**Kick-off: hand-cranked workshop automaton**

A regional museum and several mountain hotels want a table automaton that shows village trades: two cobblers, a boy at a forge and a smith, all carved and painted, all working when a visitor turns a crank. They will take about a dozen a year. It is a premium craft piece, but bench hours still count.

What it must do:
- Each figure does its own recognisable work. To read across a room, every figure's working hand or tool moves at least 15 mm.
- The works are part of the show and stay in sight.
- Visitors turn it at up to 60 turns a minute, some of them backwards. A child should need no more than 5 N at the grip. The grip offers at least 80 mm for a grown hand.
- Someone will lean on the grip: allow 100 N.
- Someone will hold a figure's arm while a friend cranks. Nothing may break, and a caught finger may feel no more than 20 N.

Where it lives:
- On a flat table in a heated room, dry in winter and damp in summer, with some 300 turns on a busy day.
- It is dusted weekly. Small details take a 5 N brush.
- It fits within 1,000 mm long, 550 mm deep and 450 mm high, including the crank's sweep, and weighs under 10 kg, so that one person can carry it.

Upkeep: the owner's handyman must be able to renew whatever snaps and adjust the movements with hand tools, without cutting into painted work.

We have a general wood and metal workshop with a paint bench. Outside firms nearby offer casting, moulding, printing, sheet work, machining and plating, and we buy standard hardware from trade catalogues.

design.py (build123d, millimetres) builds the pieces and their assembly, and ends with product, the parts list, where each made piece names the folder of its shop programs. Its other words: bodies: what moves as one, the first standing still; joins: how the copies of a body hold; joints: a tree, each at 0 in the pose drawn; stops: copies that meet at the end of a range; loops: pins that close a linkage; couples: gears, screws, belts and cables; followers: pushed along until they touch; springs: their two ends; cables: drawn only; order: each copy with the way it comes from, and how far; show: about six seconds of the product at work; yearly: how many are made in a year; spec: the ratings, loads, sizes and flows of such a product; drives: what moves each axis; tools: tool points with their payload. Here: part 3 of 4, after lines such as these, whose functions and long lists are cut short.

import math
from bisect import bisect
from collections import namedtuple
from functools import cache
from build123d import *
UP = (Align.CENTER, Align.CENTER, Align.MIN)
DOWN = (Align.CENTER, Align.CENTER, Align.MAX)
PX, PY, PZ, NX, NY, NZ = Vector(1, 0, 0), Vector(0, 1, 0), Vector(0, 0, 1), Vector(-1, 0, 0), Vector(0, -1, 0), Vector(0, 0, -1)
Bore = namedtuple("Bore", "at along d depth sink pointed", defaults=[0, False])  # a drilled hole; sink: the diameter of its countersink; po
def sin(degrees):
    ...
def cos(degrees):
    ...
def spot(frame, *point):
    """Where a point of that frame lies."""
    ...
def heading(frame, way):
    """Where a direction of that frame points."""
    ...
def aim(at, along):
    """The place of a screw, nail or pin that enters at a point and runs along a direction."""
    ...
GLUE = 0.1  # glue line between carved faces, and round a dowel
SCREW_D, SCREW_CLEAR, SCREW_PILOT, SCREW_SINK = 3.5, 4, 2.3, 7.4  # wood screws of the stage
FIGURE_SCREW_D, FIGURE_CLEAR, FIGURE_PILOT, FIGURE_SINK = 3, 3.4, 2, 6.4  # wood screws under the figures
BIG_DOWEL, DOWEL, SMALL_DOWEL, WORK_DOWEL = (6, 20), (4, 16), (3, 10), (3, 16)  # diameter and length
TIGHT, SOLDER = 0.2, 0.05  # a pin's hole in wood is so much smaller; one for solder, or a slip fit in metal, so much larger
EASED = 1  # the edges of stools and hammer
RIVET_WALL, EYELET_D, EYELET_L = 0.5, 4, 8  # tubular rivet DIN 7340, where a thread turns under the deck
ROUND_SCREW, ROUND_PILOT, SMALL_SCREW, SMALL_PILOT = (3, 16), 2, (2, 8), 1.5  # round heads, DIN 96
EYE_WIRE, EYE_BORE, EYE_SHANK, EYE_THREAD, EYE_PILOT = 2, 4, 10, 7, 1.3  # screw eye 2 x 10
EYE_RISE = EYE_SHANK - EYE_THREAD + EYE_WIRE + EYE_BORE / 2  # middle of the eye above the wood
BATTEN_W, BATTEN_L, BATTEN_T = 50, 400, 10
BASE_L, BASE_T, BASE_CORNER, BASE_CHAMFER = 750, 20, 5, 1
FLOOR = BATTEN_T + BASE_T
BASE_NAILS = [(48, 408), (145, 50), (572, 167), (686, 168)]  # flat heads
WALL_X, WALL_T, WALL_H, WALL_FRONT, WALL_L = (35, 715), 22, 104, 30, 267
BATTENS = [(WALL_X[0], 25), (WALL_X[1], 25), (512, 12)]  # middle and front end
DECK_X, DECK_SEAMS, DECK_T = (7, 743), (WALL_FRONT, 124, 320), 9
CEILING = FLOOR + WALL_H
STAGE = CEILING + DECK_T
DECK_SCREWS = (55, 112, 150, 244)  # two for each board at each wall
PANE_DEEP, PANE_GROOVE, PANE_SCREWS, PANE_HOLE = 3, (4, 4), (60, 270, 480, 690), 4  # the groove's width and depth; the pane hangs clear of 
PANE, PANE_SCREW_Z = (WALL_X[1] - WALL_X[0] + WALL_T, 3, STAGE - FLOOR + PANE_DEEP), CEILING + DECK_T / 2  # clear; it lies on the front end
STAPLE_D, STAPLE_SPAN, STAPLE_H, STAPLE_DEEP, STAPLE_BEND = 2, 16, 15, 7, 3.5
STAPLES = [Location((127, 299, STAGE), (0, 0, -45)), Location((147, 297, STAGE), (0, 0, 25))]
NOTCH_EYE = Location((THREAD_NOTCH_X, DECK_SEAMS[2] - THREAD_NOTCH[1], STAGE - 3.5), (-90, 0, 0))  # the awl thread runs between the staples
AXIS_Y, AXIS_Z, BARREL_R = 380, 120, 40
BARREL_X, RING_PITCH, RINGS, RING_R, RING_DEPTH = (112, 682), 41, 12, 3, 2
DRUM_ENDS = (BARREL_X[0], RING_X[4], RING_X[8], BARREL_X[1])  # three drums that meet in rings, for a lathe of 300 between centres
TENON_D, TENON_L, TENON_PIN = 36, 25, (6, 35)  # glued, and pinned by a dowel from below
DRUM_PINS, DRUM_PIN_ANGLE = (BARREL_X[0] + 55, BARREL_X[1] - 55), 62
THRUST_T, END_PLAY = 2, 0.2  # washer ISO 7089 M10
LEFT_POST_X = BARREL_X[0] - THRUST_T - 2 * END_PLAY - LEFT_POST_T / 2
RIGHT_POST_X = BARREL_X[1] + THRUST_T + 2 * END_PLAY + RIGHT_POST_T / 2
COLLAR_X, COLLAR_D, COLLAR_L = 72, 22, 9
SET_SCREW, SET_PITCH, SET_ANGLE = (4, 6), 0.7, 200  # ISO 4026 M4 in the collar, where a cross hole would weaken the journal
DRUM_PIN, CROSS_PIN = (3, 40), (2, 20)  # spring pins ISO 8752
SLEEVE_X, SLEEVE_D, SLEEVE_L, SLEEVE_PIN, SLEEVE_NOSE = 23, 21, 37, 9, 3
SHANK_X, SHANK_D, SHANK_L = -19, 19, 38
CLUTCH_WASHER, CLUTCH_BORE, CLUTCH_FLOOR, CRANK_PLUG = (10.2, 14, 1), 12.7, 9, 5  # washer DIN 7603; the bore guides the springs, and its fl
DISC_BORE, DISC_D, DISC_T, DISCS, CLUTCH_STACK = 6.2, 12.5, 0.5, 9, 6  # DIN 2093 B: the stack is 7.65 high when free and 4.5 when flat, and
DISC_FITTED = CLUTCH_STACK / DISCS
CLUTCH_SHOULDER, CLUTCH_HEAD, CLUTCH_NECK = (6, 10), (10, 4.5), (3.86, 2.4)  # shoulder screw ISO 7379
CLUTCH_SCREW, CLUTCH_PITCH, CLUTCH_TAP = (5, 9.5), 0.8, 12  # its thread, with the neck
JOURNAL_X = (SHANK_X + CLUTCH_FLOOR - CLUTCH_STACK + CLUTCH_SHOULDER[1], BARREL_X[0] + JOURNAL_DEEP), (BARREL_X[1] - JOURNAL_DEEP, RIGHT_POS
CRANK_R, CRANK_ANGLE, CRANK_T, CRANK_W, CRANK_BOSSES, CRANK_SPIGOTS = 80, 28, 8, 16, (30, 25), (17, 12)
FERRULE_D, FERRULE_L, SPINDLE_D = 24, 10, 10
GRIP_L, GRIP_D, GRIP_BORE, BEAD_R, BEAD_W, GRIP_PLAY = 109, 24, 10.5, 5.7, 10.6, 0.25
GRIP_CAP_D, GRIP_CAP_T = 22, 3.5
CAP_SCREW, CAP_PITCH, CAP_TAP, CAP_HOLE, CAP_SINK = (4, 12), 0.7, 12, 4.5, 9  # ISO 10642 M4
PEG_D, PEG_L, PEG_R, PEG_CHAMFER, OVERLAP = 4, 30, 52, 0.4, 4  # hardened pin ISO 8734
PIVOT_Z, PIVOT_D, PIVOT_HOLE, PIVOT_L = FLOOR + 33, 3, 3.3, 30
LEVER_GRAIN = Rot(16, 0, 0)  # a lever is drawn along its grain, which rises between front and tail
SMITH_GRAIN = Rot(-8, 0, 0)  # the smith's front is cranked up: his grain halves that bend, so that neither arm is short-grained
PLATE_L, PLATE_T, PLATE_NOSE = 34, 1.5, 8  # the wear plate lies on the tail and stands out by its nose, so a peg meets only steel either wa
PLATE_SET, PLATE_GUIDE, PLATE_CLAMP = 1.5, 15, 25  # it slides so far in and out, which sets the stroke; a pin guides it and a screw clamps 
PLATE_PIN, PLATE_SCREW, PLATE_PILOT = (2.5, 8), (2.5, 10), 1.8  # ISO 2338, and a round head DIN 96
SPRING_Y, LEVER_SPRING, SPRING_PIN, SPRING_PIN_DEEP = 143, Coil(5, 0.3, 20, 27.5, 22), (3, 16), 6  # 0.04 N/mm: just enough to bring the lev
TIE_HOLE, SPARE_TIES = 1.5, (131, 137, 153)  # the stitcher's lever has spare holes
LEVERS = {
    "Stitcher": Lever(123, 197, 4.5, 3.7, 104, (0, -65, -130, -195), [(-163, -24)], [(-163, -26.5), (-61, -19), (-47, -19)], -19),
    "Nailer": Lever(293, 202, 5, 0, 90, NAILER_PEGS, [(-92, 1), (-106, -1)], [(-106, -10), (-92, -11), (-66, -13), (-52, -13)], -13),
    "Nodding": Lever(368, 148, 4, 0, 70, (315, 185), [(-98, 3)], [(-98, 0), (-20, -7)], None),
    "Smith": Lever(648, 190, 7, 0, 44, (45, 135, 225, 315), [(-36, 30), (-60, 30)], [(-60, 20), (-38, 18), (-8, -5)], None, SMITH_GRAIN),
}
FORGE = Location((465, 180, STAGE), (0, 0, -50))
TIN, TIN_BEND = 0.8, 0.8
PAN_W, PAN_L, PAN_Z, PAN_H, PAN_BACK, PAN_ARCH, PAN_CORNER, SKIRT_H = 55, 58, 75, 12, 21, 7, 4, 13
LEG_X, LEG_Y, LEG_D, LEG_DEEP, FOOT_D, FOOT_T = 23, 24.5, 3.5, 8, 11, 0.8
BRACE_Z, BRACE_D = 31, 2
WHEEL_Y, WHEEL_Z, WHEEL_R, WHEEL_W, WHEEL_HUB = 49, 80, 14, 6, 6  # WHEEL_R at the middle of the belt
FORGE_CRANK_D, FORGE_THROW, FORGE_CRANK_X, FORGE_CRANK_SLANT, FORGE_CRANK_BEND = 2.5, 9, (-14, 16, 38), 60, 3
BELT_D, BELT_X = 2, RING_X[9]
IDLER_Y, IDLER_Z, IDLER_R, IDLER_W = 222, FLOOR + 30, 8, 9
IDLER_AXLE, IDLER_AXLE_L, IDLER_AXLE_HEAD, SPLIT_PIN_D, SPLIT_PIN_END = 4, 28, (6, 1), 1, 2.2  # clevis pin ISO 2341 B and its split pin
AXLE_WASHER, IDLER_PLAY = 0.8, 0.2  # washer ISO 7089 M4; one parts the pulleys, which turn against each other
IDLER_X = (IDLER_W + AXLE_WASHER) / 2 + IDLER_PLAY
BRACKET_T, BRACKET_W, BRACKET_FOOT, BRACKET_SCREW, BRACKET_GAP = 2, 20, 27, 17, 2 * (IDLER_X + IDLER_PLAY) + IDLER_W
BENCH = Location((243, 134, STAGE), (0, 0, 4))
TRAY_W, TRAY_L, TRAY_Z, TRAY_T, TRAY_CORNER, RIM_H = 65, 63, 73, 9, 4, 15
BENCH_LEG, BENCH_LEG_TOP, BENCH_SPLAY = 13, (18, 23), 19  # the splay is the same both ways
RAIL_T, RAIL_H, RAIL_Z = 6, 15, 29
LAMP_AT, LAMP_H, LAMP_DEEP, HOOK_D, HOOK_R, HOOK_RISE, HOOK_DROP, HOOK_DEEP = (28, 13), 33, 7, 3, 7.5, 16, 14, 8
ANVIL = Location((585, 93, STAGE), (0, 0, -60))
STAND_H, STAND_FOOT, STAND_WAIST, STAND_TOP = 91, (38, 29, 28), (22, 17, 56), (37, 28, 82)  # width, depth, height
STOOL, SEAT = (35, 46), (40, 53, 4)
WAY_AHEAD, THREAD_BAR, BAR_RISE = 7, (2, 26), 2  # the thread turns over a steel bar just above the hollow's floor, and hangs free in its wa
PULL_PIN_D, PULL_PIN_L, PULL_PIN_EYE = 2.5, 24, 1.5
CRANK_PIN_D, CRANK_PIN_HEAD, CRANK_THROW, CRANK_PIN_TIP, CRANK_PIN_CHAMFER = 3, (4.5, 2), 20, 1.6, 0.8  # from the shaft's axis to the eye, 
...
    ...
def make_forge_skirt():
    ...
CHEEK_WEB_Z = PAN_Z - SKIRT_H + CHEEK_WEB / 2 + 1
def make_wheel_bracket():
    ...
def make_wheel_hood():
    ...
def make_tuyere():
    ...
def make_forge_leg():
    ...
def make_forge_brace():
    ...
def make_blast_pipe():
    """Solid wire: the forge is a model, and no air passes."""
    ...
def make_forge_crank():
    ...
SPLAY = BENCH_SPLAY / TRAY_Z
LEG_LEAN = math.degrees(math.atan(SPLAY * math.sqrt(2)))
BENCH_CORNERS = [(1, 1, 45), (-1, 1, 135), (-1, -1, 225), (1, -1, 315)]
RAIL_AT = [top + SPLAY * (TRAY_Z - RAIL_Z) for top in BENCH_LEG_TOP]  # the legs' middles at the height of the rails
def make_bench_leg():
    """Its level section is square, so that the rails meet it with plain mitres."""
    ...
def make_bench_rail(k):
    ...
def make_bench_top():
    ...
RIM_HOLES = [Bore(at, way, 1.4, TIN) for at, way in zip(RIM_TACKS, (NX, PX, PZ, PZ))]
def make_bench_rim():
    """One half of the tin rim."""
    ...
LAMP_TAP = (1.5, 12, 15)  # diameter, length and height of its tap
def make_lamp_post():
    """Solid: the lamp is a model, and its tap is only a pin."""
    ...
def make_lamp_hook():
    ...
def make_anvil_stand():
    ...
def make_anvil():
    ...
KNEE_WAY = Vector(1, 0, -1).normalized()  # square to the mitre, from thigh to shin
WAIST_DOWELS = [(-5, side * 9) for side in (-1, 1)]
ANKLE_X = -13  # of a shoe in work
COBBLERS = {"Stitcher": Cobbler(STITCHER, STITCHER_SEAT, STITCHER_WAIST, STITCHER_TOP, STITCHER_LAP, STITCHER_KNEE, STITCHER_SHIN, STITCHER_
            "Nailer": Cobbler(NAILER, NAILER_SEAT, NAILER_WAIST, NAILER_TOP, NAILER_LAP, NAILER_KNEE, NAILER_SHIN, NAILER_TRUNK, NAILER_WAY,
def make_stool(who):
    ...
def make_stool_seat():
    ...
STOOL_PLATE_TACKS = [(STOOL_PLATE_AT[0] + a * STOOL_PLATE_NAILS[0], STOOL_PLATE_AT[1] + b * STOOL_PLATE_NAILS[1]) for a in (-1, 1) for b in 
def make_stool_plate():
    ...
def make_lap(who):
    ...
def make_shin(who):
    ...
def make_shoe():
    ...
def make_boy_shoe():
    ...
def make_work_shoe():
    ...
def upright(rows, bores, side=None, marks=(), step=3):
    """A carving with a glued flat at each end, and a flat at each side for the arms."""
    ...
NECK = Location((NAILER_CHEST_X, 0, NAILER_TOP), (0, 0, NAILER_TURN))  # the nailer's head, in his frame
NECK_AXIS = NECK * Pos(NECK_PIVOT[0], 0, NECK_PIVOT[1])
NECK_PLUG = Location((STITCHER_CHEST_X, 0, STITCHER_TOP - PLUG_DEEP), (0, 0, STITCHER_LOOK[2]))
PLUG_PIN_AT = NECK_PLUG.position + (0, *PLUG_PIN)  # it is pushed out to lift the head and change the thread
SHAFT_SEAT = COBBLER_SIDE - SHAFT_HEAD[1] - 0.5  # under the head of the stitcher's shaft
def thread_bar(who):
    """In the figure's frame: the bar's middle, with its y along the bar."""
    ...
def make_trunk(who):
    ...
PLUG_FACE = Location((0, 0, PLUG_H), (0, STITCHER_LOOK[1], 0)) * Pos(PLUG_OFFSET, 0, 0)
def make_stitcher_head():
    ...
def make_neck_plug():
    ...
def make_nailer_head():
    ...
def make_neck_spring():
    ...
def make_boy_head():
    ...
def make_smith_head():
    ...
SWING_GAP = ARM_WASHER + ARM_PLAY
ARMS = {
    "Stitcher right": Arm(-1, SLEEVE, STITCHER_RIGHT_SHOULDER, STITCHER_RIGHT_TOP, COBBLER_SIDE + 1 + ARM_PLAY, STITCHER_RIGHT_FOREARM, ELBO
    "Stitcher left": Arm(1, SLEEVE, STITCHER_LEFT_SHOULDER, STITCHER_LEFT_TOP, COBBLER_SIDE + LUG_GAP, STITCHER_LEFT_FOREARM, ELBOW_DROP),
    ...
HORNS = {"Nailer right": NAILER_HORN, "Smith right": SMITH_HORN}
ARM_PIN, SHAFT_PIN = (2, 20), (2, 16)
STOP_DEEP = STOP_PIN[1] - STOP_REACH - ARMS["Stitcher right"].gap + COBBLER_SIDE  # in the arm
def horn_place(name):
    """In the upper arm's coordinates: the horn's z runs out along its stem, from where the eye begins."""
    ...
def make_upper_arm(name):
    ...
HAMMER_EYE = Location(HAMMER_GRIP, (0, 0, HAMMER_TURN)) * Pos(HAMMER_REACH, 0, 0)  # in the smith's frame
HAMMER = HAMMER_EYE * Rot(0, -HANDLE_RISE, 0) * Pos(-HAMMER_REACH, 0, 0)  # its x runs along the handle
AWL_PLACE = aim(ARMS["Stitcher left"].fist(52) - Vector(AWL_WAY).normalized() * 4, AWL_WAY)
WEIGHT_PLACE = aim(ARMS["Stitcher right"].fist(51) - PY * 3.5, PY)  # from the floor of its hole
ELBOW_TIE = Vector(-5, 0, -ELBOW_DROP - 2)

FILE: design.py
FOREARMS = {"Stitcher right": (FOREARM, KNUCKLES), "Stitcher left": (FOREARM, KNUCKLES), "Nailer right": (SHORT_FOREARM, [(a, 48, *rest) for a, _, *rest in KNUCKLES]),
            "Nailer left": (OPEN_FOREARM, FINGERS),
            "Smith right": (SMITH_LONG_FOREARM, [(a, 59, *rest) for a, _, *rest in KNUCKLES]), "Smith left": (SMITH_SHORT_FOREARM, [(a, 37, *rest) for a, _, *rest in KNUCKLES])}


def forearm_holes(name):
    holes = [dowel_hole((0, 0, 0), NZ)]
    if name == "Stitcher right":
        holes += [Bore(WEIGHT_PLACE.position + PY * (FIST_WEIGHT[1] + 3), NY, FIST_WEIGHT[0] + GLUE, FIST_WEIGHT[1] + 3, pointed=True),
                  Bore((FIST_HOLE[0], -8, FIST_HOLE[1]), PY, TIE_HOLE, 6, pointed=True)]
    if name == "Stitcher left":
        holes += [Bore(spot(AWL_PLACE, 0, 0, -15), heading(AWL_PLACE, PZ), AWL[0] - TIGHT, 15.5), Bore(ELBOW_TIE + (0, 10, 0), NY, TIE_HOLE, 18)]
    if name.startswith("Smith"):
        holes += seen_from(ARMS[name].elbow, [Bore(spot(HAMMER, HAMMER_REACH - 2 if name == "Smith right" else 14, 0, 0), heading(HAMMER, NX), HANDLE_HOLE, 28)])
    return holes


def make_forearm(name):
    arm, (rows, marks) = ARMS[name], FOREARMS[name]
    with BuildPart() as part:
        add(along_x(arm.bend[0], arm.drop) * carving(rows, foot=8, crown=7, marks=marks, step=2, round_by=48))
        with Locations((0, 0, -GLUE / 2)):
            Box(56, 40, 20, align=UP, mode=Mode.SUBTRACT)  # the flat under the cuff
        drill(forearm_holes(name))
    return part.part


SHAFT_L = SHAFT_SEAT + ARMS["Stitcher right"].gap + SHAFT_IN_ARM
SHAFT_OUTLINE = [(0, -SHAFT_HEAD[1]), (SHAFT_HEAD[0] / 2, -SHAFT_HEAD[1]), (SHAFT_HEAD[0] / 2, 0), (SHAFT_D / 2, 0), (SHAFT_D / 2, SHAFT_L), (0, SHAFT_L)]
SHAFT_HOLES = [Bore((0, SHAFT_D / 2, SHAFT_SEAT), NY, CRANK_PIN_D + 0.1, SHAFT_D), Bore((SHAFT_D / 2, 0, SHAFT_L - SHAFT_IN_ARM / 2), NX, SHAFT_PIN[0] + SOLDER, SHAFT_D)]
LUG_ROOT, LUG_NECK = -LUG_PIVOT - LUG_GAP - LUG_DEEP, math.sqrt(LUG_BALL**2 - LUG_STEM**2) / 2
LUG_OUTLINE = [(0, LUG_ROOT), (LUG_STEM / 2 - 0.3, LUG_ROOT), (LUG_STEM / 2, LUG_ROOT + 0.3), (LUG_STEM / 2, -LUG_NECK), (LUG_STEM / 2, LUG_NECK, -LUG_BALL / 2), (0, LUG_NECK)]
LUG_HOLES = [Bore((LUG_BALL / 2, 0, 0), NX, ARM_PIN[0] + 0.2, LUG_BALL)]
PULL_PIN_HOLES = [Bore((PULL_PIN_D / 2, 0, PULL_PIN_EYE - PULL_PIN_L), NX, 1, PULL_PIN_D)]
CRANK_EYE_Z = -SHAFT_D / 2 - CRANK_THROW  # from under its head
CRANK_PIN_L = CRANK_PIN_TIP - CRANK_EYE_Z
CRANK_PIN_OUTLINE = [(0, -CRANK_PIN_L), (CRANK_PIN_D / 2 - CRANK_PIN_CHAMFER, -CRANK_PIN_L), (CRANK_PIN_D / 2, CRANK_PIN_CHAMFER - CRANK_PIN_L), (CRANK_PIN_D / 2, 0),
                     (CRANK_PIN_HEAD[0] / 2, 0), (CRANK_PIN_HEAD[0] / 2, CRANK_PIN_HEAD[1]), (0, CRANK_PIN_HEAD[1])]
CRANK_PIN_HOLES = [Bore(PZ * CRANK_EYE_Z - way * CRANK_PIN_D / 2, way, CRANK_EYE, CRANK_PIN_D, CRANK_EYE_SINK) for way in (PY, NY)]
HORN = Bending(HORN_D, (0, 0, -HORN_STEM), PZ, PX, [("FEED", HORN_STEM), ("BEND", 180, HORN_R), ("BEND", 110, HORN_R)])


def make_shoulder_shaft():
    return turned(SHAFT_OUTLINE, SHAFT_HOLES)


def make_shoulder_lug():
    return turned(LUG_OUTLINE, LUG_HOLES)


def make_arm_crank_pin():
    with BuildPart() as pin:
        add(turned(CRANK_PIN_OUTLINE, CRANK_PIN_HOLES))
        fillet([e for e in pin.edges().filter_by(GeomType.CIRCLE) if abs(e.radius - CRANK_EYE / 2) < 0.01], CRANK_EYE_ROUND)
    return pin.part


def make_pull_pin():
    with BuildPart() as pin:
        Cylinder(PULL_PIN_D / 2, PULL_PIN_L, align=DOWN)
        drill(PULL_PIN_HOLES)
    return pin.part


def make_fist_weight():
    with BuildPart() as weight:
        Cylinder(FIST_WEIGHT[0] / 2, FIST_WEIGHT[1], align=DOWN)
    return weight.part


def make_horn():
    return bent(HORN)


# ---- the boy
BOY_WAIST_DOWELS = [(0, side * 7) for side in (-1, 1)]
AKIMBO_AT = [Vector(0, *at) for at in AKIMBO]
AKIMBO_FRAMES = [Location(Plane(origin=a, x_dir=PX, z_dir=b - a)) for a, b in zip(AKIMBO_AT, AKIMBO_AT[1:])]
AKIMBO_MITRE = sum((heading(frame, PZ) for frame in AKIMBO_FRAMES), Vector()).normalized()
AKIMBO_DOWEL = AKIMBO_AT[1] + AKIMBO_MITRE.cross(PX) * 3  # toward the inside of the elbow

BOY_LEG_HOLES = [Bore((0, 0, 0), PZ, FIGURE_PILOT, 25), dowel_hole((0, 0, BOY_HEM - BOY_SHOE_H), NZ)]
SHORTS_HOLES = [*[dowel_hole((0, side * BOY_LEG_Y, 0), PZ) for side in (-1, 1)], *[dowel_hole((*at, BOY_WAIST - BOY_HEM), NZ) for at in BOY_WAIST_DOWELS]]
BOY_TRUNK_HOLES = seen_from(Pos(0, 0, BOY_WAIST), [*[dowel_hole((*at, BOY_WAIST), PZ) for at in BOY_WAIST_DOWELS], dowel_hole((0, 0, BOY_TOP), NZ),
                                                   dowel_hole(AKIMBO_AT[0], NY, SMALL_DOWEL), Bore((BOY_SHOULDER[0], -BOY_SIDE, BOY_SHOULDER[1]), PY, NAIL_PILOT, 10)])
AKIMBO_HOLES = (seen_from(AKIMBO_FRAMES[0], [dowel_hole(AKIMBO_AT[0], PY, SMALL_DOWEL), dowel_hole(AKIMBO_DOWEL, -AKIMBO_MITRE, SMALL_DOWEL)]),
                seen_from(AKIMBO_FRAMES[1], [dowel_hole(AKIMBO_DOWEL, AKIMBO_MITRE, SMALL_DOWEL)]))
BOY_NAIL_SEAT = 12.5
BOY_UPPER_HOLES = [Bore((0, 0, 0), NY, 1.7, BOY_NAIL_SEAT), Bore((0, -15, -BOY_UPPER_L), PY, ELBOW_PIN[0] - TIGHT, 15)]
BOY_FORE_HOLES = [Bore((0, ELBOW_TONGUE / 2, 0), NY, ELBOW_PIN[0] + 0.3, ELBOW_TONGUE), Bore((0, 7, -BOY_FORE_L), NY, FORGE_CRANK_D + 0.4, 14)]


def boy_arm_places():
    """The upper arm and the forearm, with the fist on the forge's crank."""
    shoulder = Vector(BOY_SHOULDER[0], -BOY_SIDE - SWING_GAP, BOY_SHOULDER[1])
    pin = spot(BOY.inverse() * FORGE, 0, WHEEL_Y, WHEEL_Z - FORGE_THROW)
    ahead, below = pin.X - shoulder.X, shoulder.Z - pin.Z
    reach, line = math.hypot(ahead, below), math.degrees(math.atan2(ahead, below))
    back, forth = (math.degrees(math.acos((reach**2 + a * a - b * b) / (2 * reach * a))) for a, b in ((BOY_UPPER_L, BOY_FORE_L), (BOY_FORE_L, BOY_UPPER_L)))
    upper = BOY * Location(shoulder, (0, back - line, 0))
    return upper, upper * Location((0, -BOY_ARM_Y, -BOY_UPPER_L), (0, -back - forth, 0))


def make_boy_leg():
    return upright(BOY_LEG, BOY_LEG_HOLES)


def make_boy_shorts():
    return upright(SHORTS, SHORTS_HOLES, marks=SHORTS_CLEFT)


def make_boy_trunk():
    return upright(BOY_TRUNK, BOY_TRUNK_HOLES, BOY_SIDE, step=1.5)


def make_boy_left_arm(k):
    frame = AKIMBO_FRAMES[k].inverse()
    with BuildPart() as part:
        add(carving(AKIMBO_FORE, crown=5, marks=BOY_THUMB, step=1.5, round_by=32) if k else carving(AKIMBO_UPPER))
        joint_face(spot(frame, AKIMBO_AT[1]), heading(frame, AKIMBO_MITRE * (1 - 2 * k)))
        if k == 0:
            joint_face(spot(frame, AKIMBO_AT[0]), heading(frame, NY))
        drill(AKIMBO_HOLES[k])
    return part.part


def make_boy_right_upper_arm():
    with BuildPart() as part:
        add(carving([(z, x0, x1, -y1, -y0, n) for z, x0, x1, y0, y1, n in BOY_UPPER], foot=3, crown=5))
        cut_off((0, 0, 0), PY)
        with BuildSketch(Plane.YZ):
            with Locations((-BOY_ARM_Y, -BOY_UPPER_L - ELBOW_DEEP)):
                SlotOverall(4 * ELBOW_DEEP, ELBOW_SLOT, rotation=90)
        extrude(amount=10, both=True, mode=Mode.SUBTRACT)
        drill(BOY_UPPER_HOLES)
    return part.part


def make_boy_right_forearm():
    with BuildPart() as part:
        add(carving(BOY_FORE, foot=6, crown=4))
        with BuildSketch(Plane.YZ):
            with Locations(*[(side * (ELBOW_TONGUE / 2 + 10), 10 - ELBOW_DEEP) for side in (-1, 1)]):
                RectangleRounded(20, 20, 2)  # leaves the tongue
        extrude(amount=10, both=True, mode=Mode.SUBTRACT)
        drill(BOY_FORE_HOLES)
    return part.part


# ---- the smith
SMITH_TRUNK_HOLES = [*[dowel_hole((0, side * SMITH_HIP_Y, 0), PZ, BIG_DOWEL) for side in (-1, 1)], dowel_hole((SMITH_NECK_X, 0, SMITH_TOP - SMITH_HIP), NZ),
                     Bore((SMITH_SHOULDER[0], SMITH_SIDE, SMITH_SHOULDER[1] - SMITH_HIP), NY, SMITH_AXLE[0] + 0.3, 2 * SMITH_SIDE)]
HANDLE = Bending(HANDLE_D, (HAMMER_REACH + HAMMER_HEAD[0] / 2 - 1.5, 0, 0), NX, NZ,
                 [("FEED", HAMMER_REACH + HAMMER_HEAD[0] / 2 - 1.5 + HANDLE_TAIL[0]), ("BEND", HANDLE_DROOP, 10), ("FEED", HANDLE_TAIL[1])])
HANDLE_WAY = Vector(cos(HANDLE_RISE), 0, sin(HANDLE_RISE))
HAMMER_HOLES = [Bore(PZ * HAMMER_HEAD[2] / 2 - HANDLE_WAY * (HAMMER_HEAD[0] / 2 + 1), HANDLE_WAY, HANDLE_D + GLUE, HAMMER_HEAD[0] + 2)]
HORN_EYES = {name: spot(frame * ARMS[name].place * horn_place(name), HORN_R, 0, 0) for name, frame in zip(HORNS, (NAILER, SMITH))}
ROD_TOP = HORN_EYES["Smith right"] - PZ * (HORN_R - (HORN_D + ROD_D) / 2)  # where it hangs
ROD_WAY = (ROD_TOP - spot(LEVERS["Smith"].place, 0, -LEVERS["Smith"].tie, LEVERS["Smith"].top_at(LEVERS["Smith"].tie))).normalized()
ROD_PLACE = Location(Plane(origin=ROD_TOP - ROD_WAY * (ROD_HOOK_R + ROD_L), x_dir=ROD_WAY.cross(heading(SMITH, NX)), z_dir=ROD_WAY))  # its shank passes outside the horn's eye
ROD_AT_DECK = spot(ROD_PLACE, ROD_HOOK_R, 0, CEILING - ROD_PLACE.position.Z)
ROD_ROOT = Vector(cos(ROD_HOOK_ANGLE), 0, -sin(ROD_HOOK_ANGLE))  # from the middle of the lower hook to where its tip begins
ROD_HOOK = [("BEND", 180, ROD_HOOK_R), ("BEND", ROD_HOOK_ANGLE - 180, ROD_HOOK_R)]
PULL_ROD = Bending(ROD_D, ROD_ROOT * ROD_HOOK_R - ROD_ROOT.cross(PY) * ROD_TIP, ROD_ROOT.cross(PY), -ROD_ROOT, [("FEED", ROD_TIP), *ROD_HOOK, ("FEED", ROD_L), *ROD_HOOK, ("FEED", ROD_TIP)])


def smith_leg_holes(side):
    return [Bore((*SMITH_FEET[side], 0), PZ, FIGURE_PILOT, 23), dowel_hole((0, SMITH_HIP_Y if side == "left" else -SMITH_HIP_Y, SMITH_HIP - SHOE_H), NZ, BIG_DOWEL)]


def make_smith_leg(side):
    return upright(SMITH_LEGS[side], smith_leg_holes(side), step=2)


def make_smith_trunk():
    return upright(SMITH_TRUNK, SMITH_TRUNK_HOLES, SMITH_SIDE, step=1.5)


def make_hammer_head():
    return block(HAMMER_HEAD, HAMMER_HOLES, EASED)


def make_hammer_handle():
    return bent(HANDLE)


def make_pull_rod():
    return bent(PULL_ROD)


# ================================================================ bought parts; most run down from z = 0


def make_wood_screw(d, length):
    return turned([(0, 0), (0, -length), (0.15, -length), (d / 2, 1.2 * d - length), (d / 2, -d / 2), (d, 0)])


def make_round_head_screw(d, length):
    with BuildPart() as screw:
        add(turned([(0, -length), (0.15, -length), (d / 2, 1.2 * d - length), (d / 2, 0), (d, 0), (0, 0.7 * d, -1.07 * d)]))
        with Locations((0, 0, d / 3)):
            Box(d / 4, 3 * d, d, align=UP, mode=Mode.SUBTRACT)
    return screw.part


def make_clutch_screw():
    """The end of its shoulder lies on z = 0."""
    (thread_r, length), (neck_r, neck), (r, shoulder), (head_r, head_t) = ((d / 2, h) for d, h in (CLUTCH_SCREW, CLUTCH_NECK, CLUTCH_SHOULDER, CLUTCH_HEAD))
    top = shoulder + head_t
    with BuildPart() as screw:
        add(turned([(0, top), (0, -length), (thread_r - 0.5, -length), (thread_r, 0.5 - length), (thread_r, -neck), (neck_r, -neck), (neck_r, 0),
                    (r, 0), (r, shoulder), (head_r, shoulder), (head_r, top - 0.4), (head_r - 0.4, top)]))
        with BuildSketch(Plane.XY.offset(top)):
            RegularPolygon(1.5, 6, major_radius=False)
        extrude(amount=-2.4, mode=Mode.SUBTRACT)
    return screw.part


def make_cap_screw():
    with BuildPart() as screw:
        add(turned([(0, 0), (0, -CAP_SCREW[1]), (2, -CAP_SCREW[1]), (2, -2.48), (4.48, 0)]))
        with BuildSketch():
            RegularPolygon(1.25, 6, major_radius=False)
        extrude(amount=-1.5, mode=Mode.SUBTRACT)
    return screw.part


def make_set_screw():
    d, length = SET_SCREW
    with BuildPart() as screw:
        add(turned([(0, 0), (0, -length), (d / 2 - 0.5, -length), (d / 2, 0.5 - length), (d / 2, 0)]))
        with BuildSketch():
            RegularPolygon(1, 6, major_radius=False)
        extrude(amount=-2.3, mode=Mode.SUBTRACT)
    return screw.part


def make_nail(d, length, head_d):
    """A flat head sits on the wood."""
    top = 0.45 * d
    return turned([(0, top), (0, top - length), (0.1, top - length), (d / 2, top - length + 1.6 * d), (d / 2, 0), (head_d / 2, top / 3), (head_d / 2, top)])


def make_brad(d, length):
    """A lost head is driven flush."""
    return turned([(0, 0), (0, -length), (0.1, -length), (d / 2, 1.6 * d - length), (d / 2, -1.5 * d), (0.75 * d, -d), (0.75 * d, 0)])


def make_tack(length):
    return turned([(0, -length), (0.06, -length), (0.6, 1.9 - length), (0.6, 0), (1.2, 0), (0, 0.9, -1.25)])


def make_pin(d, length):
    """ISO 2338; it stands on z = 0."""
    return turned(rod_outline(d, length, d / 10))


def make_dowel(d, length):
    """Its middle is at z = 0."""
    return turned([(r, z - length / 2) for r, z in rod_outline(d, length, d / 8)])


def make_spring_pin(d, length):
    with BuildPart() as pin:
        add(turned([(0.3 * d, -length), (0.4 * d, -length), (d / 2, d / 5 - length), (d / 2, -d / 5), (0.4 * d, 0), (0.3 * d, 0)]))
        Box(0.12 * d, d, length, align=(Align.CENTER, Align.MAX, Align.MAX), mode=Mode.SUBTRACT)
    return pin.part


def make_clevis_pin():
    r, head_r, head_t = IDLER_AXLE / 2, IDLER_AXLE_HEAD[0] / 2, IDLER_AXLE_HEAD[1]
    return turned([(0, -IDLER_AXLE_L), (r - 0.4, -IDLER_AXLE_L), (r, 1 - IDLER_AXLE_L), (r, 0), (head_r, 0), (head_r, head_t / 2), (head_r - head_t / 2, head_t), (0, head_t)],
                  [Bore((r, 0, SPLIT_PIN_END - IDLER_AXLE_L), NX, SPLIT_PIN_D, IDLER_AXLE)])


def make_split_pin():
    """Its eye stands on z = 0, and its legs are opened under the axle."""
    wire, eye = 0.9 * SPLIT_PIN_D, 0.7
    with BuildPart() as pin:
        with Locations(Location((0, 0, eye + wire / 4), (90, 0, 0))):
            Torus(eye, wire / 4)
        with Locations((0, 0, wire / 3)):
            Cylinder(wire / 2, IDLER_AXLE + wire, align=DOWN)
        with Locations(*[Location((0, 0, -IDLER_AXLE - wire / 3), (0, side * 60, 0)) for side in (-1, 1)]):
            Cylinder(wire / 4, IDLER_AXLE, align=DOWN)
    return pin.part


def make_disc_spring():
    """As fitted; its outer edge stands on z = 0."""
    return turned([(DISC_D / 2, 0), (DISC_D / 2, DISC_T), (DISC_BORE / 2, DISC_FITTED), (DISC_BORE / 2, DISC_FITTED - DISC_T)])


def make_wood_plug():
    return turned([(0, 0), (0, -CRANK_PLUG), ((CLUTCH_BORE - TIGHT) / 2, -CRANK_PLUG), ((CLUTCH_BORE + TIGHT) / 2, -CRANK_PLUG / 2), ((CLUTCH_BORE + TIGHT) / 2, 0)])


def make_tubular_rivet(d, length, wall=RIVET_WALL):
    bore, head, mouth = d / 2 - wall, 0.75 * d, 1.3 * wall
    return turned([(bore, -length), (d / 2, -length), (d / 2, 0), (head, 0), (head, wall), (bore + mouth, wall), (bore, wall - mouth, -mouth)])


def make_washer(bore, d, t):
    return turned([(bore / 2, 0), (d / 2, 0), (d / 2, t), (bore / 2, t)])


def make_front_pane():
    """It comes cut to size and drilled."""
    return block(PANE, [Bore((x - BASE_L / 2, -PANE[1] / 2, PANE_SCREW_Z - FLOOR + PANE_DEEP), PY, PANE_HOLE, PANE[1]) for x in PANE_SCREWS])


def make_screw_eye():
    bend = (EYE_BORE + EYE_WIRE) / 2
    with BuildPart() as eye:
        add(turned([(0, -EYE_THREAD), (0.15, -EYE_THREAD), (EYE_WIRE / 2, 3.2 - EYE_THREAD), (EYE_WIRE / 2, EYE_RISE - bend - 0.4), (0.6, EYE_RISE - bend), (0, EYE_RISE - bend)]))
        with Locations(Location((0, 0, EYE_RISE), (90, 0, 0))):
            Torus(bend, EYE_WIRE / 2)
    return eye.part


# ================================================================ places

CRANK = on_axis(SHANK_X) * Rot(0, 0, CRANK_ANGLE - 90)  # its x points to the grip
GRIP_AXIS = CRANK * Location((CRANK_R, 0, -CRANK_T), (180, 0, 0))  # its z runs outward
CROSS_WAY = heading(on_axis(0), radial(DRUM_PIN_ANGLE))
PEG_WAYS = [(lever.x, heading(on_axis(0), radial(a))) for lever in LEVERS.values() for a in lever.peg_angles]
CLUTCH = aim(on_axis(SHANK_X + CLUTCH_FLOOR).position, PX)  # its z runs outward from the springs' floor
DISC_PLACES = [CLUTCH * Location((0, 0, DISC_FITTED * (k + k % 2)), (180 * (k % 2), 0, 0)) for k in range(DISCS)]  # every other one is turned over
WEAR_PLATES = [lever.place * lever.plate for lever in LEVERS.values()]
WINDER_SCREWS = {limb: LEVERS[winder.lever].place * winder.place * Pos(0, 0, winder.proud) for limb, winder in WINDERS.items()}
WHEEL = FORGE * Pos(0, WHEEL_Y, WHEEL_Z)
IDLERS = [Location((BELT_X + side * IDLER_X, IDLER_Y, IDLER_Z), (0, 90, 0)) for side in (-1, 1)]
AXLE_HEAD = Location((BELT_X + BRACKET_GAP / 2 + BRACKET_T, IDLER_Y, IDLER_Z), (0, 90, 0))
BENCH_LEGS = [BENCH * Location((a * (BENCH_LEG_TOP[0] + BENCH_SPLAY), b * (BENCH_LEG_TOP[1] + BENCH_SPLAY), 0), (0, 0, turn)) * Rot(0, -LEG_LEAN, 0) for a, b, turn in BENCH_CORNERS]
BENCH_RIMS = [BENCH * Rot(0, 0, turn) * Location((0, -TRAY_L / 2 - TIN, TRAY_Z + RIM_H / 2), (-90, 0, 180)) for turn in (0, 180)]
RAIL_NAILS = [aim(spot(BENCH, a * (RAIL_AT[0] - SPLAY * dz), b * (RAIL_AT[1] - SPLAY * dz + BENCH_LEG / 2), RAIL_Z + dz), heading(BENCH, NY * b))
              for a, b, _ in BENCH_CORNERS for dz in (-3.5, 3.5)] + [
              aim(spot(BENCH, a * (RAIL_AT[0] + BENCH_LEG / 2), b * RAIL_AT[1], RAIL_Z), heading(BENCH, NX * a)) for a, b, _ in BENCH_CORNERS]
LEG_NAILS = [aim(spot(BENCH, a * BENCH_LEG_TOP[0], b * BENCH_LEG_TOP[1], TRAY_Z + TRAY_T), NZ) for a, b, _ in BENCH_CORNERS]
BENCH_NAILS = [aim(place.position - (0, 0, DECK_T), PZ) for place in BENCH_LEGS]
LAMP = BENCH * Pos(*LAMP_AT, TRAY_Z + TRAY_T)
PLUG = STITCHER * NECK_PLUG
SHAFT = STITCHER * Location((STITCHER_RIGHT_SHOULDER[0], SHAFT_SEAT, STITCHER_RIGHT_SHOULDER[1]), (90, 0, 0))
FRAMES = {"Stitcher": STITCHER, "Nailer": NAILER, "Smith": SMITH}
UPPER = {name: FRAMES[name.split()[0]] * arm.place for name, arm in ARMS.items()}
FORE = {name: FRAMES[name.split()[0]] * arm.elbow for name, arm in ARMS.items()}
BOY_ARM = boy_arm_places()
SLEDGE, SMITH_PIVOT = SMITH * HAMMER, Vector(SMITH_SHOULDER[0], 0, SMITH_SHOULDER[1])
SHINS = [man.frame * Pos(man.knee[0], side * SHIN_Y, 0) for man in COBBLERS.values() for side in (-1, 1)]
HEAD_TAIL = NAILER * NECK * Pos(NECK_PIVOT[0], 0, NAILER_HEAD[0][0] + TAIL_DEEP)
ARM_CRANK = STITCHER * Pos(STITCHER_RIGHT_SHOULDER[0], 0, STITCHER_RIGHT_SHOULDER[1] + SHAFT_D / 2)
FIGURE_SCREWS = {name: [aim(at - (0, 0, DECK_T - 0.2), PZ) for at in feet] for name, feet in FIGURE_FEET.items()}
ARM_NAIL_PLACES = [UPPER["Nailer left"] * ARMS["Nailer left"].on_skin(*at) for at in ARM_NAILS]
FIGURE_TACKS = [UPPER["Stitcher right"] * ARMS["Stitcher right"].on_skin(*SLEEVE_TACK),
                STITCHER * aim((SHOULDER_TACK[0], -flank(STITCHER_TRUNK, *SHOULDER_TACK), STITCHER_WAIST + SHOULDER_TACK[1]), (0, 1, -1)),
                NAILER * aim((THIGH_TACK[0], flank(NAILER_LAP, *THIGH_TACK[::-1]), NAILER_SEAT + THIGH_TACK[1]), NY)]
NECK_SPRING_PLACE = NAILER * NECK * Location((0, 0, NECK_SPRING_Z), (0, 90, 0))
SET_WAY = heading(on_axis(0), radial(SET_ANGLE))


def through_axis(x, length):
    """The place of a cross pin of that length."""
    return aim(on_axis(x).position + CROSS_WAY * length / 2, -CROSS_WAY)


def pin_at(middle, way, length):
    """The place of a plain pin, by its middle."""
    return Location(Plane(origin=Vector(middle) - Vector(way) * length / 2, z_dir=way))


if __name__ == "__main__":
    batten, wall, fork, wear_plate, rest_post, spring = make_batten(), make_side_wall(), make_lever_fork(), make_wear_plate(), make_rest_post(), make_lever_spring()
    guide_staple, bracket, pulley, forge_leg, bench_leg, rim = make_guide_staple(), make_pulley_bracket(), make_guide_pulley(), make_forge_leg(), make_bench_leg(), make_bench_rim()
    front_rail, side_rail, seat, man_shoe, work_shoe = make_bench_rail(0), make_bench_rail(1), make_stool_seat(), make_shoe(), make_work_shoe()
    stitcher_shin, nailer_shin, boy_leg, boy_shoe, horn = make_shin("Stitcher"), make_shin("Nailer"), make_boy_leg(), make_boy_shoe(), make_horn()
    long_screw, short_screw, round_screw = make_wood_screw(SCREW_D, 50), make_wood_screw(SCREW_D, 25), make_round_head_screw(*ROUND_SCREW)
    leg_screw, stool_screw, small_screw = (make_wood_screw(FIGURE_SCREW_D, length) for length in (45, 35, 25))
    arm_nail, small_nail, brad = make_nail(2, 30, 4.8), make_nail(1.4, 25, 3.2), make_brad(1.2, 20)
    tack, short_tack, screw_eye, eyelet, small_round_screw = make_tack(8), make_tack(6), make_screw_eye(), make_tubular_rivet(EYELET_D, EYELET_L), make_round_head_screw(*SMALL_SCREW)
    peg, pivot, spring_guide = make_pin(PEG_D, PEG_L), make_pin(PIVOT_D, PIVOT_L), make_pin(*SPRING_PIN)
    drum_pin, disc_spring, tenon_pin, bar = make_spring_pin(*DRUM_PIN), make_disc_spring(), make_dowel(*TENON_PIN), make_pin(*THREAD_BAR)
    big_dowel, dowel, small_dowel, work_dowel = make_dowel(*BIG_DOWEL), make_dowel(*DOWEL), make_dowel(*SMALL_DOWEL), make_dowel(*WORK_DOWEL)
    thrust_washer, axle_washer = make_washer(10.5, 20, THRUST_T), make_washer(4.3, 9, AXLE_WASHER)
    plate_pin, plate_screw, base_nail = make_pin(*PLATE_PIN), make_round_head_screw(*PLATE_SCREW), make_nail(2, 16, 7)
    arm_washer, forge_foot = make_washer(2.2, 5, ARM_WASHER), make_washer(3.7, FOOT_D, FOOT_T)

    assembly = Compound(children=[
        BASE_BOARDS[0] * make_base_board(0),  # Front base board
        BASE_BOARDS[1] * make_base_board(1),  # Middle base board
        BASE_BOARDS[2] * make_base_board(2),  # Rear base board
        *[Pos(x, front + BATTEN_L / 2, 0) * batten for x, front in BATTENS],  # Batten
        *[Pos(x, WALL_FRONT, FLOOR) * wall for x in WALL_X],  # Side wall
        DECK_BOARDS[0] * make_deck_board(0),  # Front deck board
        DECK_BOARDS[1] * make_deck_board(1),  # Rear deck board
        *[aim((x, y, 0.2), PZ) * long_screw for x, y in WALL_SCREWS],  # Wall screw
        *[aim((x, y, 0.2), PZ) * short_screw for x, y in CLEAT_SCREWS + BATTEN_END_SCREWS],  # Batten screw
        *[Pos(x, y, FLOOR) * base_nail for x, y in BASE_NAILS],  # Base nail
        *[aim((x, y, STAGE - 0.2), NZ) * short_screw for x in WALL_X for y in DECK_SCREWS],  # Deck screw
        Pos(BASE_L / 2, WALL_FRONT - PANE[1] / 2, FLOOR - PANE_DEEP) * make_front_pane(),  # Front pane
        *[aim((x, WALL_FRONT - PANE[1], PANE_SCREW_Z), PY) * round_screw for x in PANE_SCREWS],  # Pane screw
        *[place * Pos(0, 0, -STAPLE_DEEP) * guide_staple for place in STAPLES],  # Guide staple
        *[Location(at, (180, 0, 0)) * screw_eye for at in LEVER_EYES.values()],  # Screw eye
        NOTCH_EYE * screw_eye,  # Screw eye

        *[aim(at, PZ) * eyelet for at in EYELETS.values()],  # Thread eyelet

        Pos(LEFT_POST_X, AXIS_Y, FLOOR) * make_bearing_post(0),  # Left bearing post
        Pos(RIGHT_POST_X, AXIS_Y, FLOOR) * make_bearing_post(1),  # Right bearing post
        *[aim((x, y, BATTEN_T + 0.2), PZ) * long_screw for x, y in POST_SCREWS],  # Post screw
        on_axis(DRUM_ENDS[0]) * make_drum(0),  # Left drum
        on_axis(DRUM_ENDS[1]) * make_drum(1),  # Middle drum
        on_axis(DRUM_ENDS[2]) * make_drum(2),  # Right drum
        *[Pos(x - TENON_L / 2, AXIS_Y, AXIS_Z - BARREL_R + TENON_PIN[1] / 2 + 0.2) * tenon_pin for x in DRUM_ENDS[1:3]],  # Tenon dowel
        on_axis(JOURNAL_X[0][0]) * make_journal(0),  # Left journal
        on_axis(JOURNAL_X[1][0]) * make_journal(1),  # Right journal
        *[through_axis(x, DRUM_PIN[1]) * drum_pin for x in DRUM_PINS],  # Drum pin
        *[pin_at(on_axis(x).position + way * (PEG_R - PEG_L / 2), way, PEG_L) * peg for x, way in PEG_WAYS],  # Peg
        *[on_axis(x) * thrust_washer for x in (BARREL_X[0] - END_PLAY - THRUST_T, BARREL_X[1] + END_PLAY)],  # Thrust washer
        on_axis(COLLAR_X) * make_collar(),  # Collar
        aim(on_axis(COLLAR_X + COLLAR_L / 2).position + SET_WAY * (JOURNAL_FIT / 2 + SET_SCREW[1]), -SET_WAY) * make_set_screw(),  # Collar screw, thread lock
        on_axis(SLEEVE_X) * make_coupling_sleeve(),  # Coupling sleeve
        through_axis(SLEEVE_X + SLEEVE_PIN, CROSS_PIN[1]) * make_spring_pin(*CROSS_PIN),  # Cross pin
        on_axis(SHANK_X + SHANK_L) * make_washer(*CLUTCH_WASHER),  # Clutch washer
        *[place * disc_spring for place in DISC_PLACES],  # Disc spring
        aim(on_axis(JOURNAL_X[0][0]).position, PX) * make_clutch_screw(),  # Clutch screw, thread lock
        CLUTCH * Pos(0, 0, CLUTCH_FLOOR + CRANK_T) * make_wood_plug(),  # Crank plug
        on_axis(SHANK_X) * make_crank_shank(),  # Crank shank
        CRANK * Pos(0, 0, -CRANK_T) * make_crank_arm(),  # Crank arm
        GRIP_AXIS * make_grip_spindle(),  # Grip spindle
        GRIP_AXIS * Pos(0, 0, FERRULE_L + GRIP_PLAY) * make_grip(),  # Grip
        GRIP_AXIS * Pos(0, 0, SPINDLE_END) * make_grip_cap(),  # Grip cap
        GRIP_AXIS * Pos(0, 0, SPINDLE_END + GRIP_CAP_T) * make_cap_screw(),  # Cap screw, thread lock

        *[Pos(lever.x, lever.y, FLOOR) * fork for lever in LEVERS.values()],  # Lever fork
        *[Pos(x, y, FLOOR - 2) * big_dowel for x, y in FORK_PINS + REST_PINS],  # Fork dowel
        *[pin_at((lever.x - 3, lever.y, PIVOT_Z), PX, PIVOT_L) * pivot for lever in LEVERS.values()],  # Lever pin
        LEVERS["Stitcher"].place * LEVER_GRAIN * make_lever("Stitcher"),  # Stitcher lever
        LEVERS["Nailer"].place * LEVER_GRAIN * make_lever("Nailer"),  # Nailer lever
        LEVERS["Nodding"].place * LEVER_GRAIN * make_lever("Nodding"),  # Nodding lever
        LEVERS["Smith"].place * SMITH_GRAIN * make_lever("Smith"),  # Smith lever
        *[place * wear_plate for place in WEAR_PLATES],  # Wear plate
        *[place * Pos(0, -PLATE_GUIDE, PLATE_T - PLATE_PIN[1]) * plate_pin for place in WEAR_PLATES],  # Plate pin
        *[place * Pos(0, -PLATE_CLAMP, PLATE_T) * plate_screw for place in WEAR_PLATES],  # Plate screw
        *[place * small_round_screw for limb, place in WINDER_SCREWS.items() if WINDERS[limb].screw == SMALL_SCREW],  # Winding screw
        *[place * round_screw for limb, place in WINDER_SCREWS.items() if WINDERS[limb].screw == ROUND_SCREW],  # Tip winding screw
        *[Pos(lever.x, lever.rest_y, FLOOR) * rest_post for lever in LEVERS.values()],  # Rest post
        *[Pos(at) * spring for at in SPRINGS],  # Lever spring
        *[Pos(at + (0, 0, LEVER_SPRING.fitted + SPRING_PIN_DEEP - SPRING_PIN[1])) * spring_guide for at in SPRINGS],  # Spring guide

        *[place * bracket for place in BRACKETS],  # Pulley bracket
        *[place * Pos(BRACKET_SCREW, 0, BRACKET_T) * round_screw for place in BRACKETS],  # Bracket screw
        *[place * pulley for place in IDLERS],  # Guide pulley
        AXLE_HEAD * make_clevis_pin(),  # Pulley axle
        *[pin_at((BELT_X - x, IDLER_Y, IDLER_Z), PX, AXLE_WASHER) * axle_washer for x in (0, BRACKET_GAP / 2 + BRACKET_T + IDLER_PLAY + AXLE_WASHER / 2)],  # Pulley washer
        Location(spot(AXLE_HEAD, -IDLER_AXLE / 2, 0, SPLIT_PIN_END - IDLER_AXLE_L), (0, 0, 90)) * make_split_pin(),  # Split pin
        make_belt(),  # Belt
        FORGE * Pos(0, 0, PAN_Z) * make_forge_pan(),  # Forge pan
        FORGE * Location((0, 0, PAN_Z), (180, 0, 0)) * make_forge_skirt(),  # Forge skirt
        FORGE * Pos(0, -2, PAN_Z + TIN) * make_tuyere(),  # Tuyere
        *[place * Pos(0, 0, -LEG_DEEP) * forge_leg for place in FORGE_LEGS],  # Forge leg
        *[place * forge_foot for place in FORGE_LEGS],  # Forge foot
        FORGE * Pos(0, 0, BRACE_Z) * make_forge_brace(),  # Forge brace
        FORGE * Location((0, PAN_L / 2, CHEEK_WEB_Z), (-90, 0, 0)) * make_wheel_bracket(),  # Wheel bracket
        FORGE * Location(Plane(origin=(0, PAN_L / 2, WHEEL_Z + 4), x_dir=NX, z_dir=PY)) * make_wheel_hood(),  # Wheel hood
        FORGE * Pos(PIPE_X, 0, 0) * make_blast_pipe(),  # Blast pipe
        WHEEL * Rot(0, 90, 0) * make_forge_wheel(),  # Forge wheel
        WHEEL * make_forge_crank(),  # Forge crank
        WHEEL * pin_at((WHEEL_PIN_X, 0, 0), PY, WHEEL_HUB) * make_pin(WHEEL_PIN, WHEEL_HUB),  # Wheel pin

        *[place * bench_leg for place in BENCH_LEGS],  # Bench leg
        *[BENCH * Location((0, side * RAIL_AT[1], RAIL_Z), (90, 0, 0)) * front_rail for side in (-1, 1)],  # Front rail
        *[BENCH * Location((side * RAIL_AT[0], 0, RAIL_Z), (90, 90, 0)) * side_rail for side in (-1, 1)],  # Side rail
        BENCH * Pos(0, 0, TRAY_Z) * make_bench_top(),  # Bench top
        *[place * rim for place in BENCH_RIMS],  # Bench rim
        *[place * aim(hole.at, hole.along) * short_tack for place in BENCH_RIMS for hole in RIM_HOLES],  # Rim tack
        *[place * brad for place in RAIL_NAILS + LEG_NAILS + BENCH_NAILS],  # Bench brad
        LAMP * Rot(0, 0, -20) * make_lamp_post(),  # Lamp post
        LAMP * Location((0, 0, LAMP_H), (0, 0, 135)) * make_lamp_hook(),  # Lamp hook
        LAMP * Rot(0, 0, -20) * pin_at((LAMP_TAP[1] / 2, 0, LAMP_TAP[2]), PX, LAMP_TAP[1]) * make_pin(*LAMP_TAP[:2]),  # Lamp tap
        ANVIL * make_anvil_stand(),  # Anvil stand
        ANVIL * Pos(0, 0, STAND_H + GLUE) * make_anvil(),  # Anvil
        *[ANVIL * Pos(x, 0, STAND_H) * dowel for x in (-9, 9)],  # Anvil dowel
        *[place * small_screw for place in FIGURE_SCREWS["stand"]],  # Stand screw
        *[place * stool_screw for place in FIGURE_SCREWS["stools"]],  # Stool screw
        *[place * leg_screw for place in FIGURE_SCREWS["legs"]],  # Leg screw

        STITCHER * make_stool_plate(),  # Stool plate
        *[STITCHER * Pos(*at, STOOL_PLATE[2]) * tack for at in STOOL_PLATE_TACKS],  # Stool tack
        STITCHER * Pos(0, 0, STOOL_PLATE[2]) * make_stool("Stitcher"),  # Stitcher stool
        NAILER * make_stool("Nailer"),  # Nailer stool
        *[man.frame * Pos(0, 0, man.seat - SEAT[2]) * seat for man in COBBLERS.values()],  # Stool seat
        *[man.frame * Pos(*STOOL_DOWEL, man.seat - SEAT[2] / 2) * big_dowel for man in COBBLERS.values()],  # Seat dowel
        STITCHER * Pos(0, 0, STITCHER_SEAT) * make_lap("Stitcher"),  # Stitcher lap
        NAILER * Pos(0, 0, NAILER_SEAT) * make_lap("Nailer"),  # Nailer lap
        *[place * Pos(0, 0, SHOE_H) * stitcher_shin for place in SHINS[:2]],  # Stitcher shin
        *[place * Pos(0, 0, SHOE_H) * nailer_shin for place in SHINS[2:]],  # Nailer shin
        *[man.frame * aim((man.knee[0], side * SHIN_Y, man.knee[1]), KNEE_WAY) * dowel for man in COBBLERS.values() for side in (-1, 1)],  # Knee dowel
        *[place * man_shoe for place in SHINS + [SMITH * Pos(*at) for at in SMITH_FEET.values()]],  # Shoe
        *[place * aim((0, 0, 0.2), PZ) * small_screw for place in SHINS],  # Shoe screw
        STITCHER * Pos(0, 0, STITCHER_WAIST) * make_trunk("Stitcher"),  # Stitcher trunk
        NAILER * Pos(0, 0, NAILER_WAIST) * make_trunk("Nailer"),  # Nailer trunk
        *[man.frame * Pos(*at, man.waist) * dowel for man in COBBLERS.values() for at in WAIST_DOWELS],  # Waist dowel
        *[man.frame * man.work * work_shoe for man in COBBLERS.values()],  # Work shoe
        *[man.frame * man.work * Pos(ANKLE_X, 0, WORK_SHOE_H - WORK_DOWEL_IN_SHOE + WORK_DOWEL[1] / 2) * work_dowel for man in COBBLERS.values()],  # Work dowel
        *[NAILER * NAILER_WORK * aim((*at, GLUE / 2), PZ) * short_tack for at in HOBNAILS],  # Hobnail
        PLUG * make_neck_plug(),  # Neck plug
        PLUG * PLUG_FACE * dowel,  # Plug dowel
        STITCHER * pin_at(PLUG_PIN_AT, PX, NECK_PIN[1]) * make_pin(*NECK_PIN),  # Plug pin
        PLUG * PLUG_FACE * Location((0, 0, GLUE - STITCHER_HEAD[0][0]), (0, 0, STITCHER_LOOK[0] - STITCHER_LOOK[2])) * make_stitcher_head(),  # Stitcher head
        NAILER * NECK * make_nailer_head(),  # Nailer head
        NAILER * NECK_AXIS * pin_at((0, 0, 0), PY, NECK_PIN[1]) * make_pin(*NECK_PIN),  # Neck pin
        HEAD_TAIL * make_pull_pin(),  # Pull pin
        NECK_SPRING_PLACE * make_neck_spring(),  # Neck spring
        *[man.frame * thread_bar(who) * pin_at((0, 0, 0), PY, THREAD_BAR[1]) * bar for who, man in COBBLERS.items()],  # Thread bar
        ARM_CRANK * make_arm_crank_pin(),  # Arm crank pin
        UPPER["Stitcher right"] * Location((0, -STOP_DEEP, -STOP_R), (-90, 0, 0)) * make_pin(*STOP_PIN),  # Arm stop pin
        SHAFT * make_shoulder_shaft(),  # Shoulder shaft
        SHAFT * Pos(0, 0, SHAFT_SEAT + COBBLER_SIDE + ARM_PLAY / 2) * make_washer(5.3, 10, 1),  # Shaft washer
        UPPER["Stitcher right"] * pin_at((0, -SHAFT_IN_ARM / 2, 0), PX, SHAFT_PIN[1]) * make_pin(*SHAFT_PIN),  # Shaft pin
        UPPER["Stitcher left"] * Location((0, LUG_PIVOT, 0), (-90, 0, 0)) * make_shoulder_lug(),  # Shoulder lug
        UPPER["Stitcher left"] * pin_at((0, LUG_PIVOT, 0), PX, ARM_PIN[1]) * make_pin(*ARM_PIN),  # Lug pin
        FORE["Stitcher right"] * WEIGHT_PLACE * make_fist_weight(),  # Fist weight
        FORE["Stitcher left"] * AWL_PLACE * Pos(0, 0, -AWL[1]) * make_pin(*AWL),  # Awl
        UPPER["Stitcher right"] * make_upper_arm("Stitcher right"),  # Stitcher right upper arm
        UPPER["Stitcher left"] * make_upper_arm("Stitcher left"),  # Stitcher left upper arm
        UPPER["Nailer right"] * make_upper_arm("Nailer right"),  # Nailer right upper arm
        UPPER["Nailer left"] * make_upper_arm("Nailer left"),  # Nailer left upper arm
        UPPER["Smith right"] * make_upper_arm("Smith right"),  # Smith right upper arm
        UPPER["Smith left"] * make_upper_arm("Smith left"),  # Smith left upper arm
        FORE["Stitcher right"] * make_forearm("Stitcher right"),  # Stitcher right forearm
        FORE["Stitcher left"] * make_forearm("Stitcher left"),  # Stitcher left forearm
        FORE["Nailer right"] * make_forearm("Nailer right"),  # Nailer right forearm
        FORE["Nailer left"] * make_forearm("Nailer left"),  # Nailer left forearm
        FORE["Smith right"] * make_forearm("Smith right"),  # Smith right forearm
        FORE["Smith left"] * make_forearm("Smith left"),  # Smith left forearm
        *[place * dowel for place in FORE.values()],  # Elbow dowel
        *[UPPER["Nailer left"] * aim((0, 0, -drop), PY) * dowel for drop in FIXED_ARM_DOWELS],  # Arm dowel
        *[place * small_nail for place in ARM_NAIL_PLACES],  # Arm nail
        *[place * short_tack for place in FIGURE_TACKS],  # Figure tack
        UPPER["Nailer right"] * aim(ARMS["Nailer right"].nail_seat, PY) * arm_nail,  # Shoulder nail
        *[place * Location((0, ARM_PLAY / 2, 0), (-90, 0, 0)) * arm_washer for place in (UPPER["Nailer right"], BOY_ARM[0])],  # Shoulder washer
        *[UPPER[name] * horn_place(name) * horn for name in HORNS],  # Horn

        *[BOY * Location((0, side * BOY_LEG_Y, 0), (0, 0, turn)) * boy_shoe for side, turn in zip((-1, 1), BOY_TOES)],  # Boy shoe
        *[BOY * Pos(0, side * BOY_LEG_Y, BOY_SHOE_H) * boy_leg for side in (-1, 1)],  # Boy leg
        BOY * Pos(0, 0, BOY_HEM) * make_boy_shorts(),  # Boy shorts
        BOY * Pos(0, 0, BOY_WAIST) * make_boy_trunk(),  # Boy trunk
        BOY * Location((0, 0, BOY_TOP + GLUE), (0, 0, BOY_TURN)) * make_boy_head(),  # Boy head
        *[BOY * Pos(at) * dowel for at in [(0, side * BOY_LEG_Y, BOY_HEM) for side in (-1, 1)] + [(*at, BOY_WAIST) for at in BOY_WAIST_DOWELS] + [(0, 0, BOY_TOP)]],  # Boy dowel
        *[BOY * aim(at, way) * small_dowel for at, way in ((AKIMBO_AT[0], PY), (AKIMBO_DOWEL, AKIMBO_MITRE))],  # Small dowel
        BOY * AKIMBO_FRAMES[0] * make_boy_left_arm(0),  # Boy left upper arm
        BOY * AKIMBO_FRAMES[1] * make_boy_left_arm(1),  # Boy left forearm
        BOY_ARM[0] * make_boy_right_upper_arm(),  # Boy right upper arm
        BOY_ARM[1] * make_boy_right_forearm(),  # Boy right forearm
        BOY_ARM[0] * aim((0, -BOY_NAIL_SEAT, 0), PY) * small_nail,  # Boy shoulder nail
        BOY_ARM[1] * pin_at((0, 0, 0), PY, ELBOW_PIN[1]) * make_pin(*ELBOW_PIN),  # Elbow pin

        SMITH * Pos(0, 0, SHOE_H) * make_smith_leg("left"),  # Smith left leg
        SMITH * Pos(0, 0, SHOE_H) * make_smith_leg("right"),  # Smith right leg
        *[SMITH * Pos(0, side * SMITH_HIP_Y, SMITH_HIP) * big_dowel for side in (1, -1)],  # Hip dowel
        SMITH * Pos(0, 0, SMITH_HIP) * make_smith_trunk(),  # Smith trunk
        SMITH * Pos(SMITH_NECK_X, 0, SMITH_TOP) * dowel,  # Neck dowel
        SMITH * Pos(SMITH_NECK_X, 0, SMITH_TOP + GLUE) * make_smith_head(),  # Smith head
        SMITH * pin_at(SMITH_PIVOT, PY, SMITH_AXLE[1]) * make_pin(*SMITH_AXLE),  # Smith axle
        *[SMITH * pin_at(SMITH_PIVOT + PY * side * (SMITH_SIDE + (AXLE_WASHER + ARM_PLAY) / 2), PY, AXLE_WASHER) * axle_washer for side in (-1, 1)],  # Axle washer
        SLEDGE * make_hammer_handle(),  # Hammer handle
        SLEDGE * aim((FERRULE_RIVET_X, 0, 0), PX) * make_tubular_rivet(*FERRULE_RIVET),  # Handle ferrule
        SMITH * HAMMER_EYE * Pos(0, 0, -HAMMER_HEAD[2] / 2) * make_hammer_head(),  # Hammer head
        ROD_PLACE * make_pull_rod(),  # Pull rod
    ])


# ================================================================ product

SKIN, YELLOW, MAROON, IRON, RUST, SOOT = "#cfb08a paint", "#c9951c paint", "#5c3039 paint", "blackened steel", "#55433a paint", "#2e2626 paint"
PINE, BEECH, STEEL, SHEET, BRASS = "pine", "beech", "mild steel S235", "steel DC01", "brass C360"

MADE = [  # material, finish, pieces
    ("spruce", "#66483a paint", ["Front base board", "Middle base board", "Rear base board", "Batten"]),
    ("spruce", "#5f3325 paint", ["Side wall"]),
    ("spruce", "#845852 paint", ["Front deck board", "Rear deck board"]),
    ("spruce", "#b97a4e paint", ["Left drum", "Middle drum", "Right drum"]),
    (BEECH, "#6d5a52 paint", ["Left bearing post", "Right bearing post"]),
    (BEECH, "#bd8140 paint", ["Grip"]),
    (BEECH, "#63382a paint", ["Lever fork", "Stitcher lever", "Nailer lever", "Nodding lever", "Smith lever", "Rest post"]),
    ("steel C45", IRON, ["Left journal", "Right journal"]),
    ("structural steel S355", IRON, ["Crank shank", "Pull rod"]),
    (STEEL, IRON, ["Crank arm", "Grip spindle", "Guide staple", "Pulley bracket", "Shoulder shaft", "Shoulder lug", "Pull pin", "Arm crank pin"]),
    (STEEL, SOOT, ["Forge leg", "Forge brace", "Forge crank", "Lamp hook"]),
    (STEEL, RUST, ["Collar", "Coupling sleeve", "Grip cap", "Hammer head"]),
    (STEEL, MAROON, ["Tuyere"]),
    (BRASS, MAROON, ["Lamp post"]),
    (SHEET, IRON, ["Wear plate"]),
    (SHEET, "#6f5f58 paint", ["Stool plate", "Wheel hood"]),
    (SHEET, MAROON, ["Forge pan", "Forge skirt", "Wheel bracket", "Bench rim"]),
    (BRASS, "brass", ["Guide pulley", "Forge wheel", "Fist weight"]),
    ("brass C260", "brass", ["Blast pipe"]),
    ("spring steel", IRON, ["Lever spring", "Neck spring", "Hammer handle", "Horn"]),
    (PINE, YELLOW, ["Bench leg", "Front rail", "Side rail", "Stitcher stool", "Nailer stool", "Stool seat", "Anvil stand"]),
    (PINE, "#85706c paint", ["Bench top"]),
    (BEECH, "#3d3c42 paint", ["Anvil"]),
    (PINE, SKIN, ["Stitcher head", "Nailer head", "Boy head", "Smith head", *[f"{name} forearm" for name in ARMS], "Boy left forearm", "Boy right forearm", "Boy leg"]),
    (PINE, "#bdae8a paint", ["Stitcher trunk", "Stitcher right upper arm", "Stitcher left upper arm"]),
    (PINE, "#4f766c paint", ["Stitcher lap", "Stitcher shin"]),
    (PINE, "#b9981f paint", ["Nailer trunk", "Nailer right upper arm", "Nailer left upper arm"]),
    (PINE, "#747c6a paint", ["Nailer lap", "Nailer shin"]),
    (PINE, "#d0a016 paint", ["Boy trunk", "Boy left upper arm", "Boy right upper arm"]),
    (PINE, "#4d8590 paint", ["Boy shorts"]),
    (PINE, "#426c78 paint", ["Smith trunk", "Smith left leg", "Smith right leg", "Smith right upper arm", "Smith left upper arm"]),
    (PINE, "#2b2a2b paint", ["Shoe", "Boy shoe"]),
    (PINE, "#7d4a38 paint", ["Work shoe", "Neck plug"]),
]
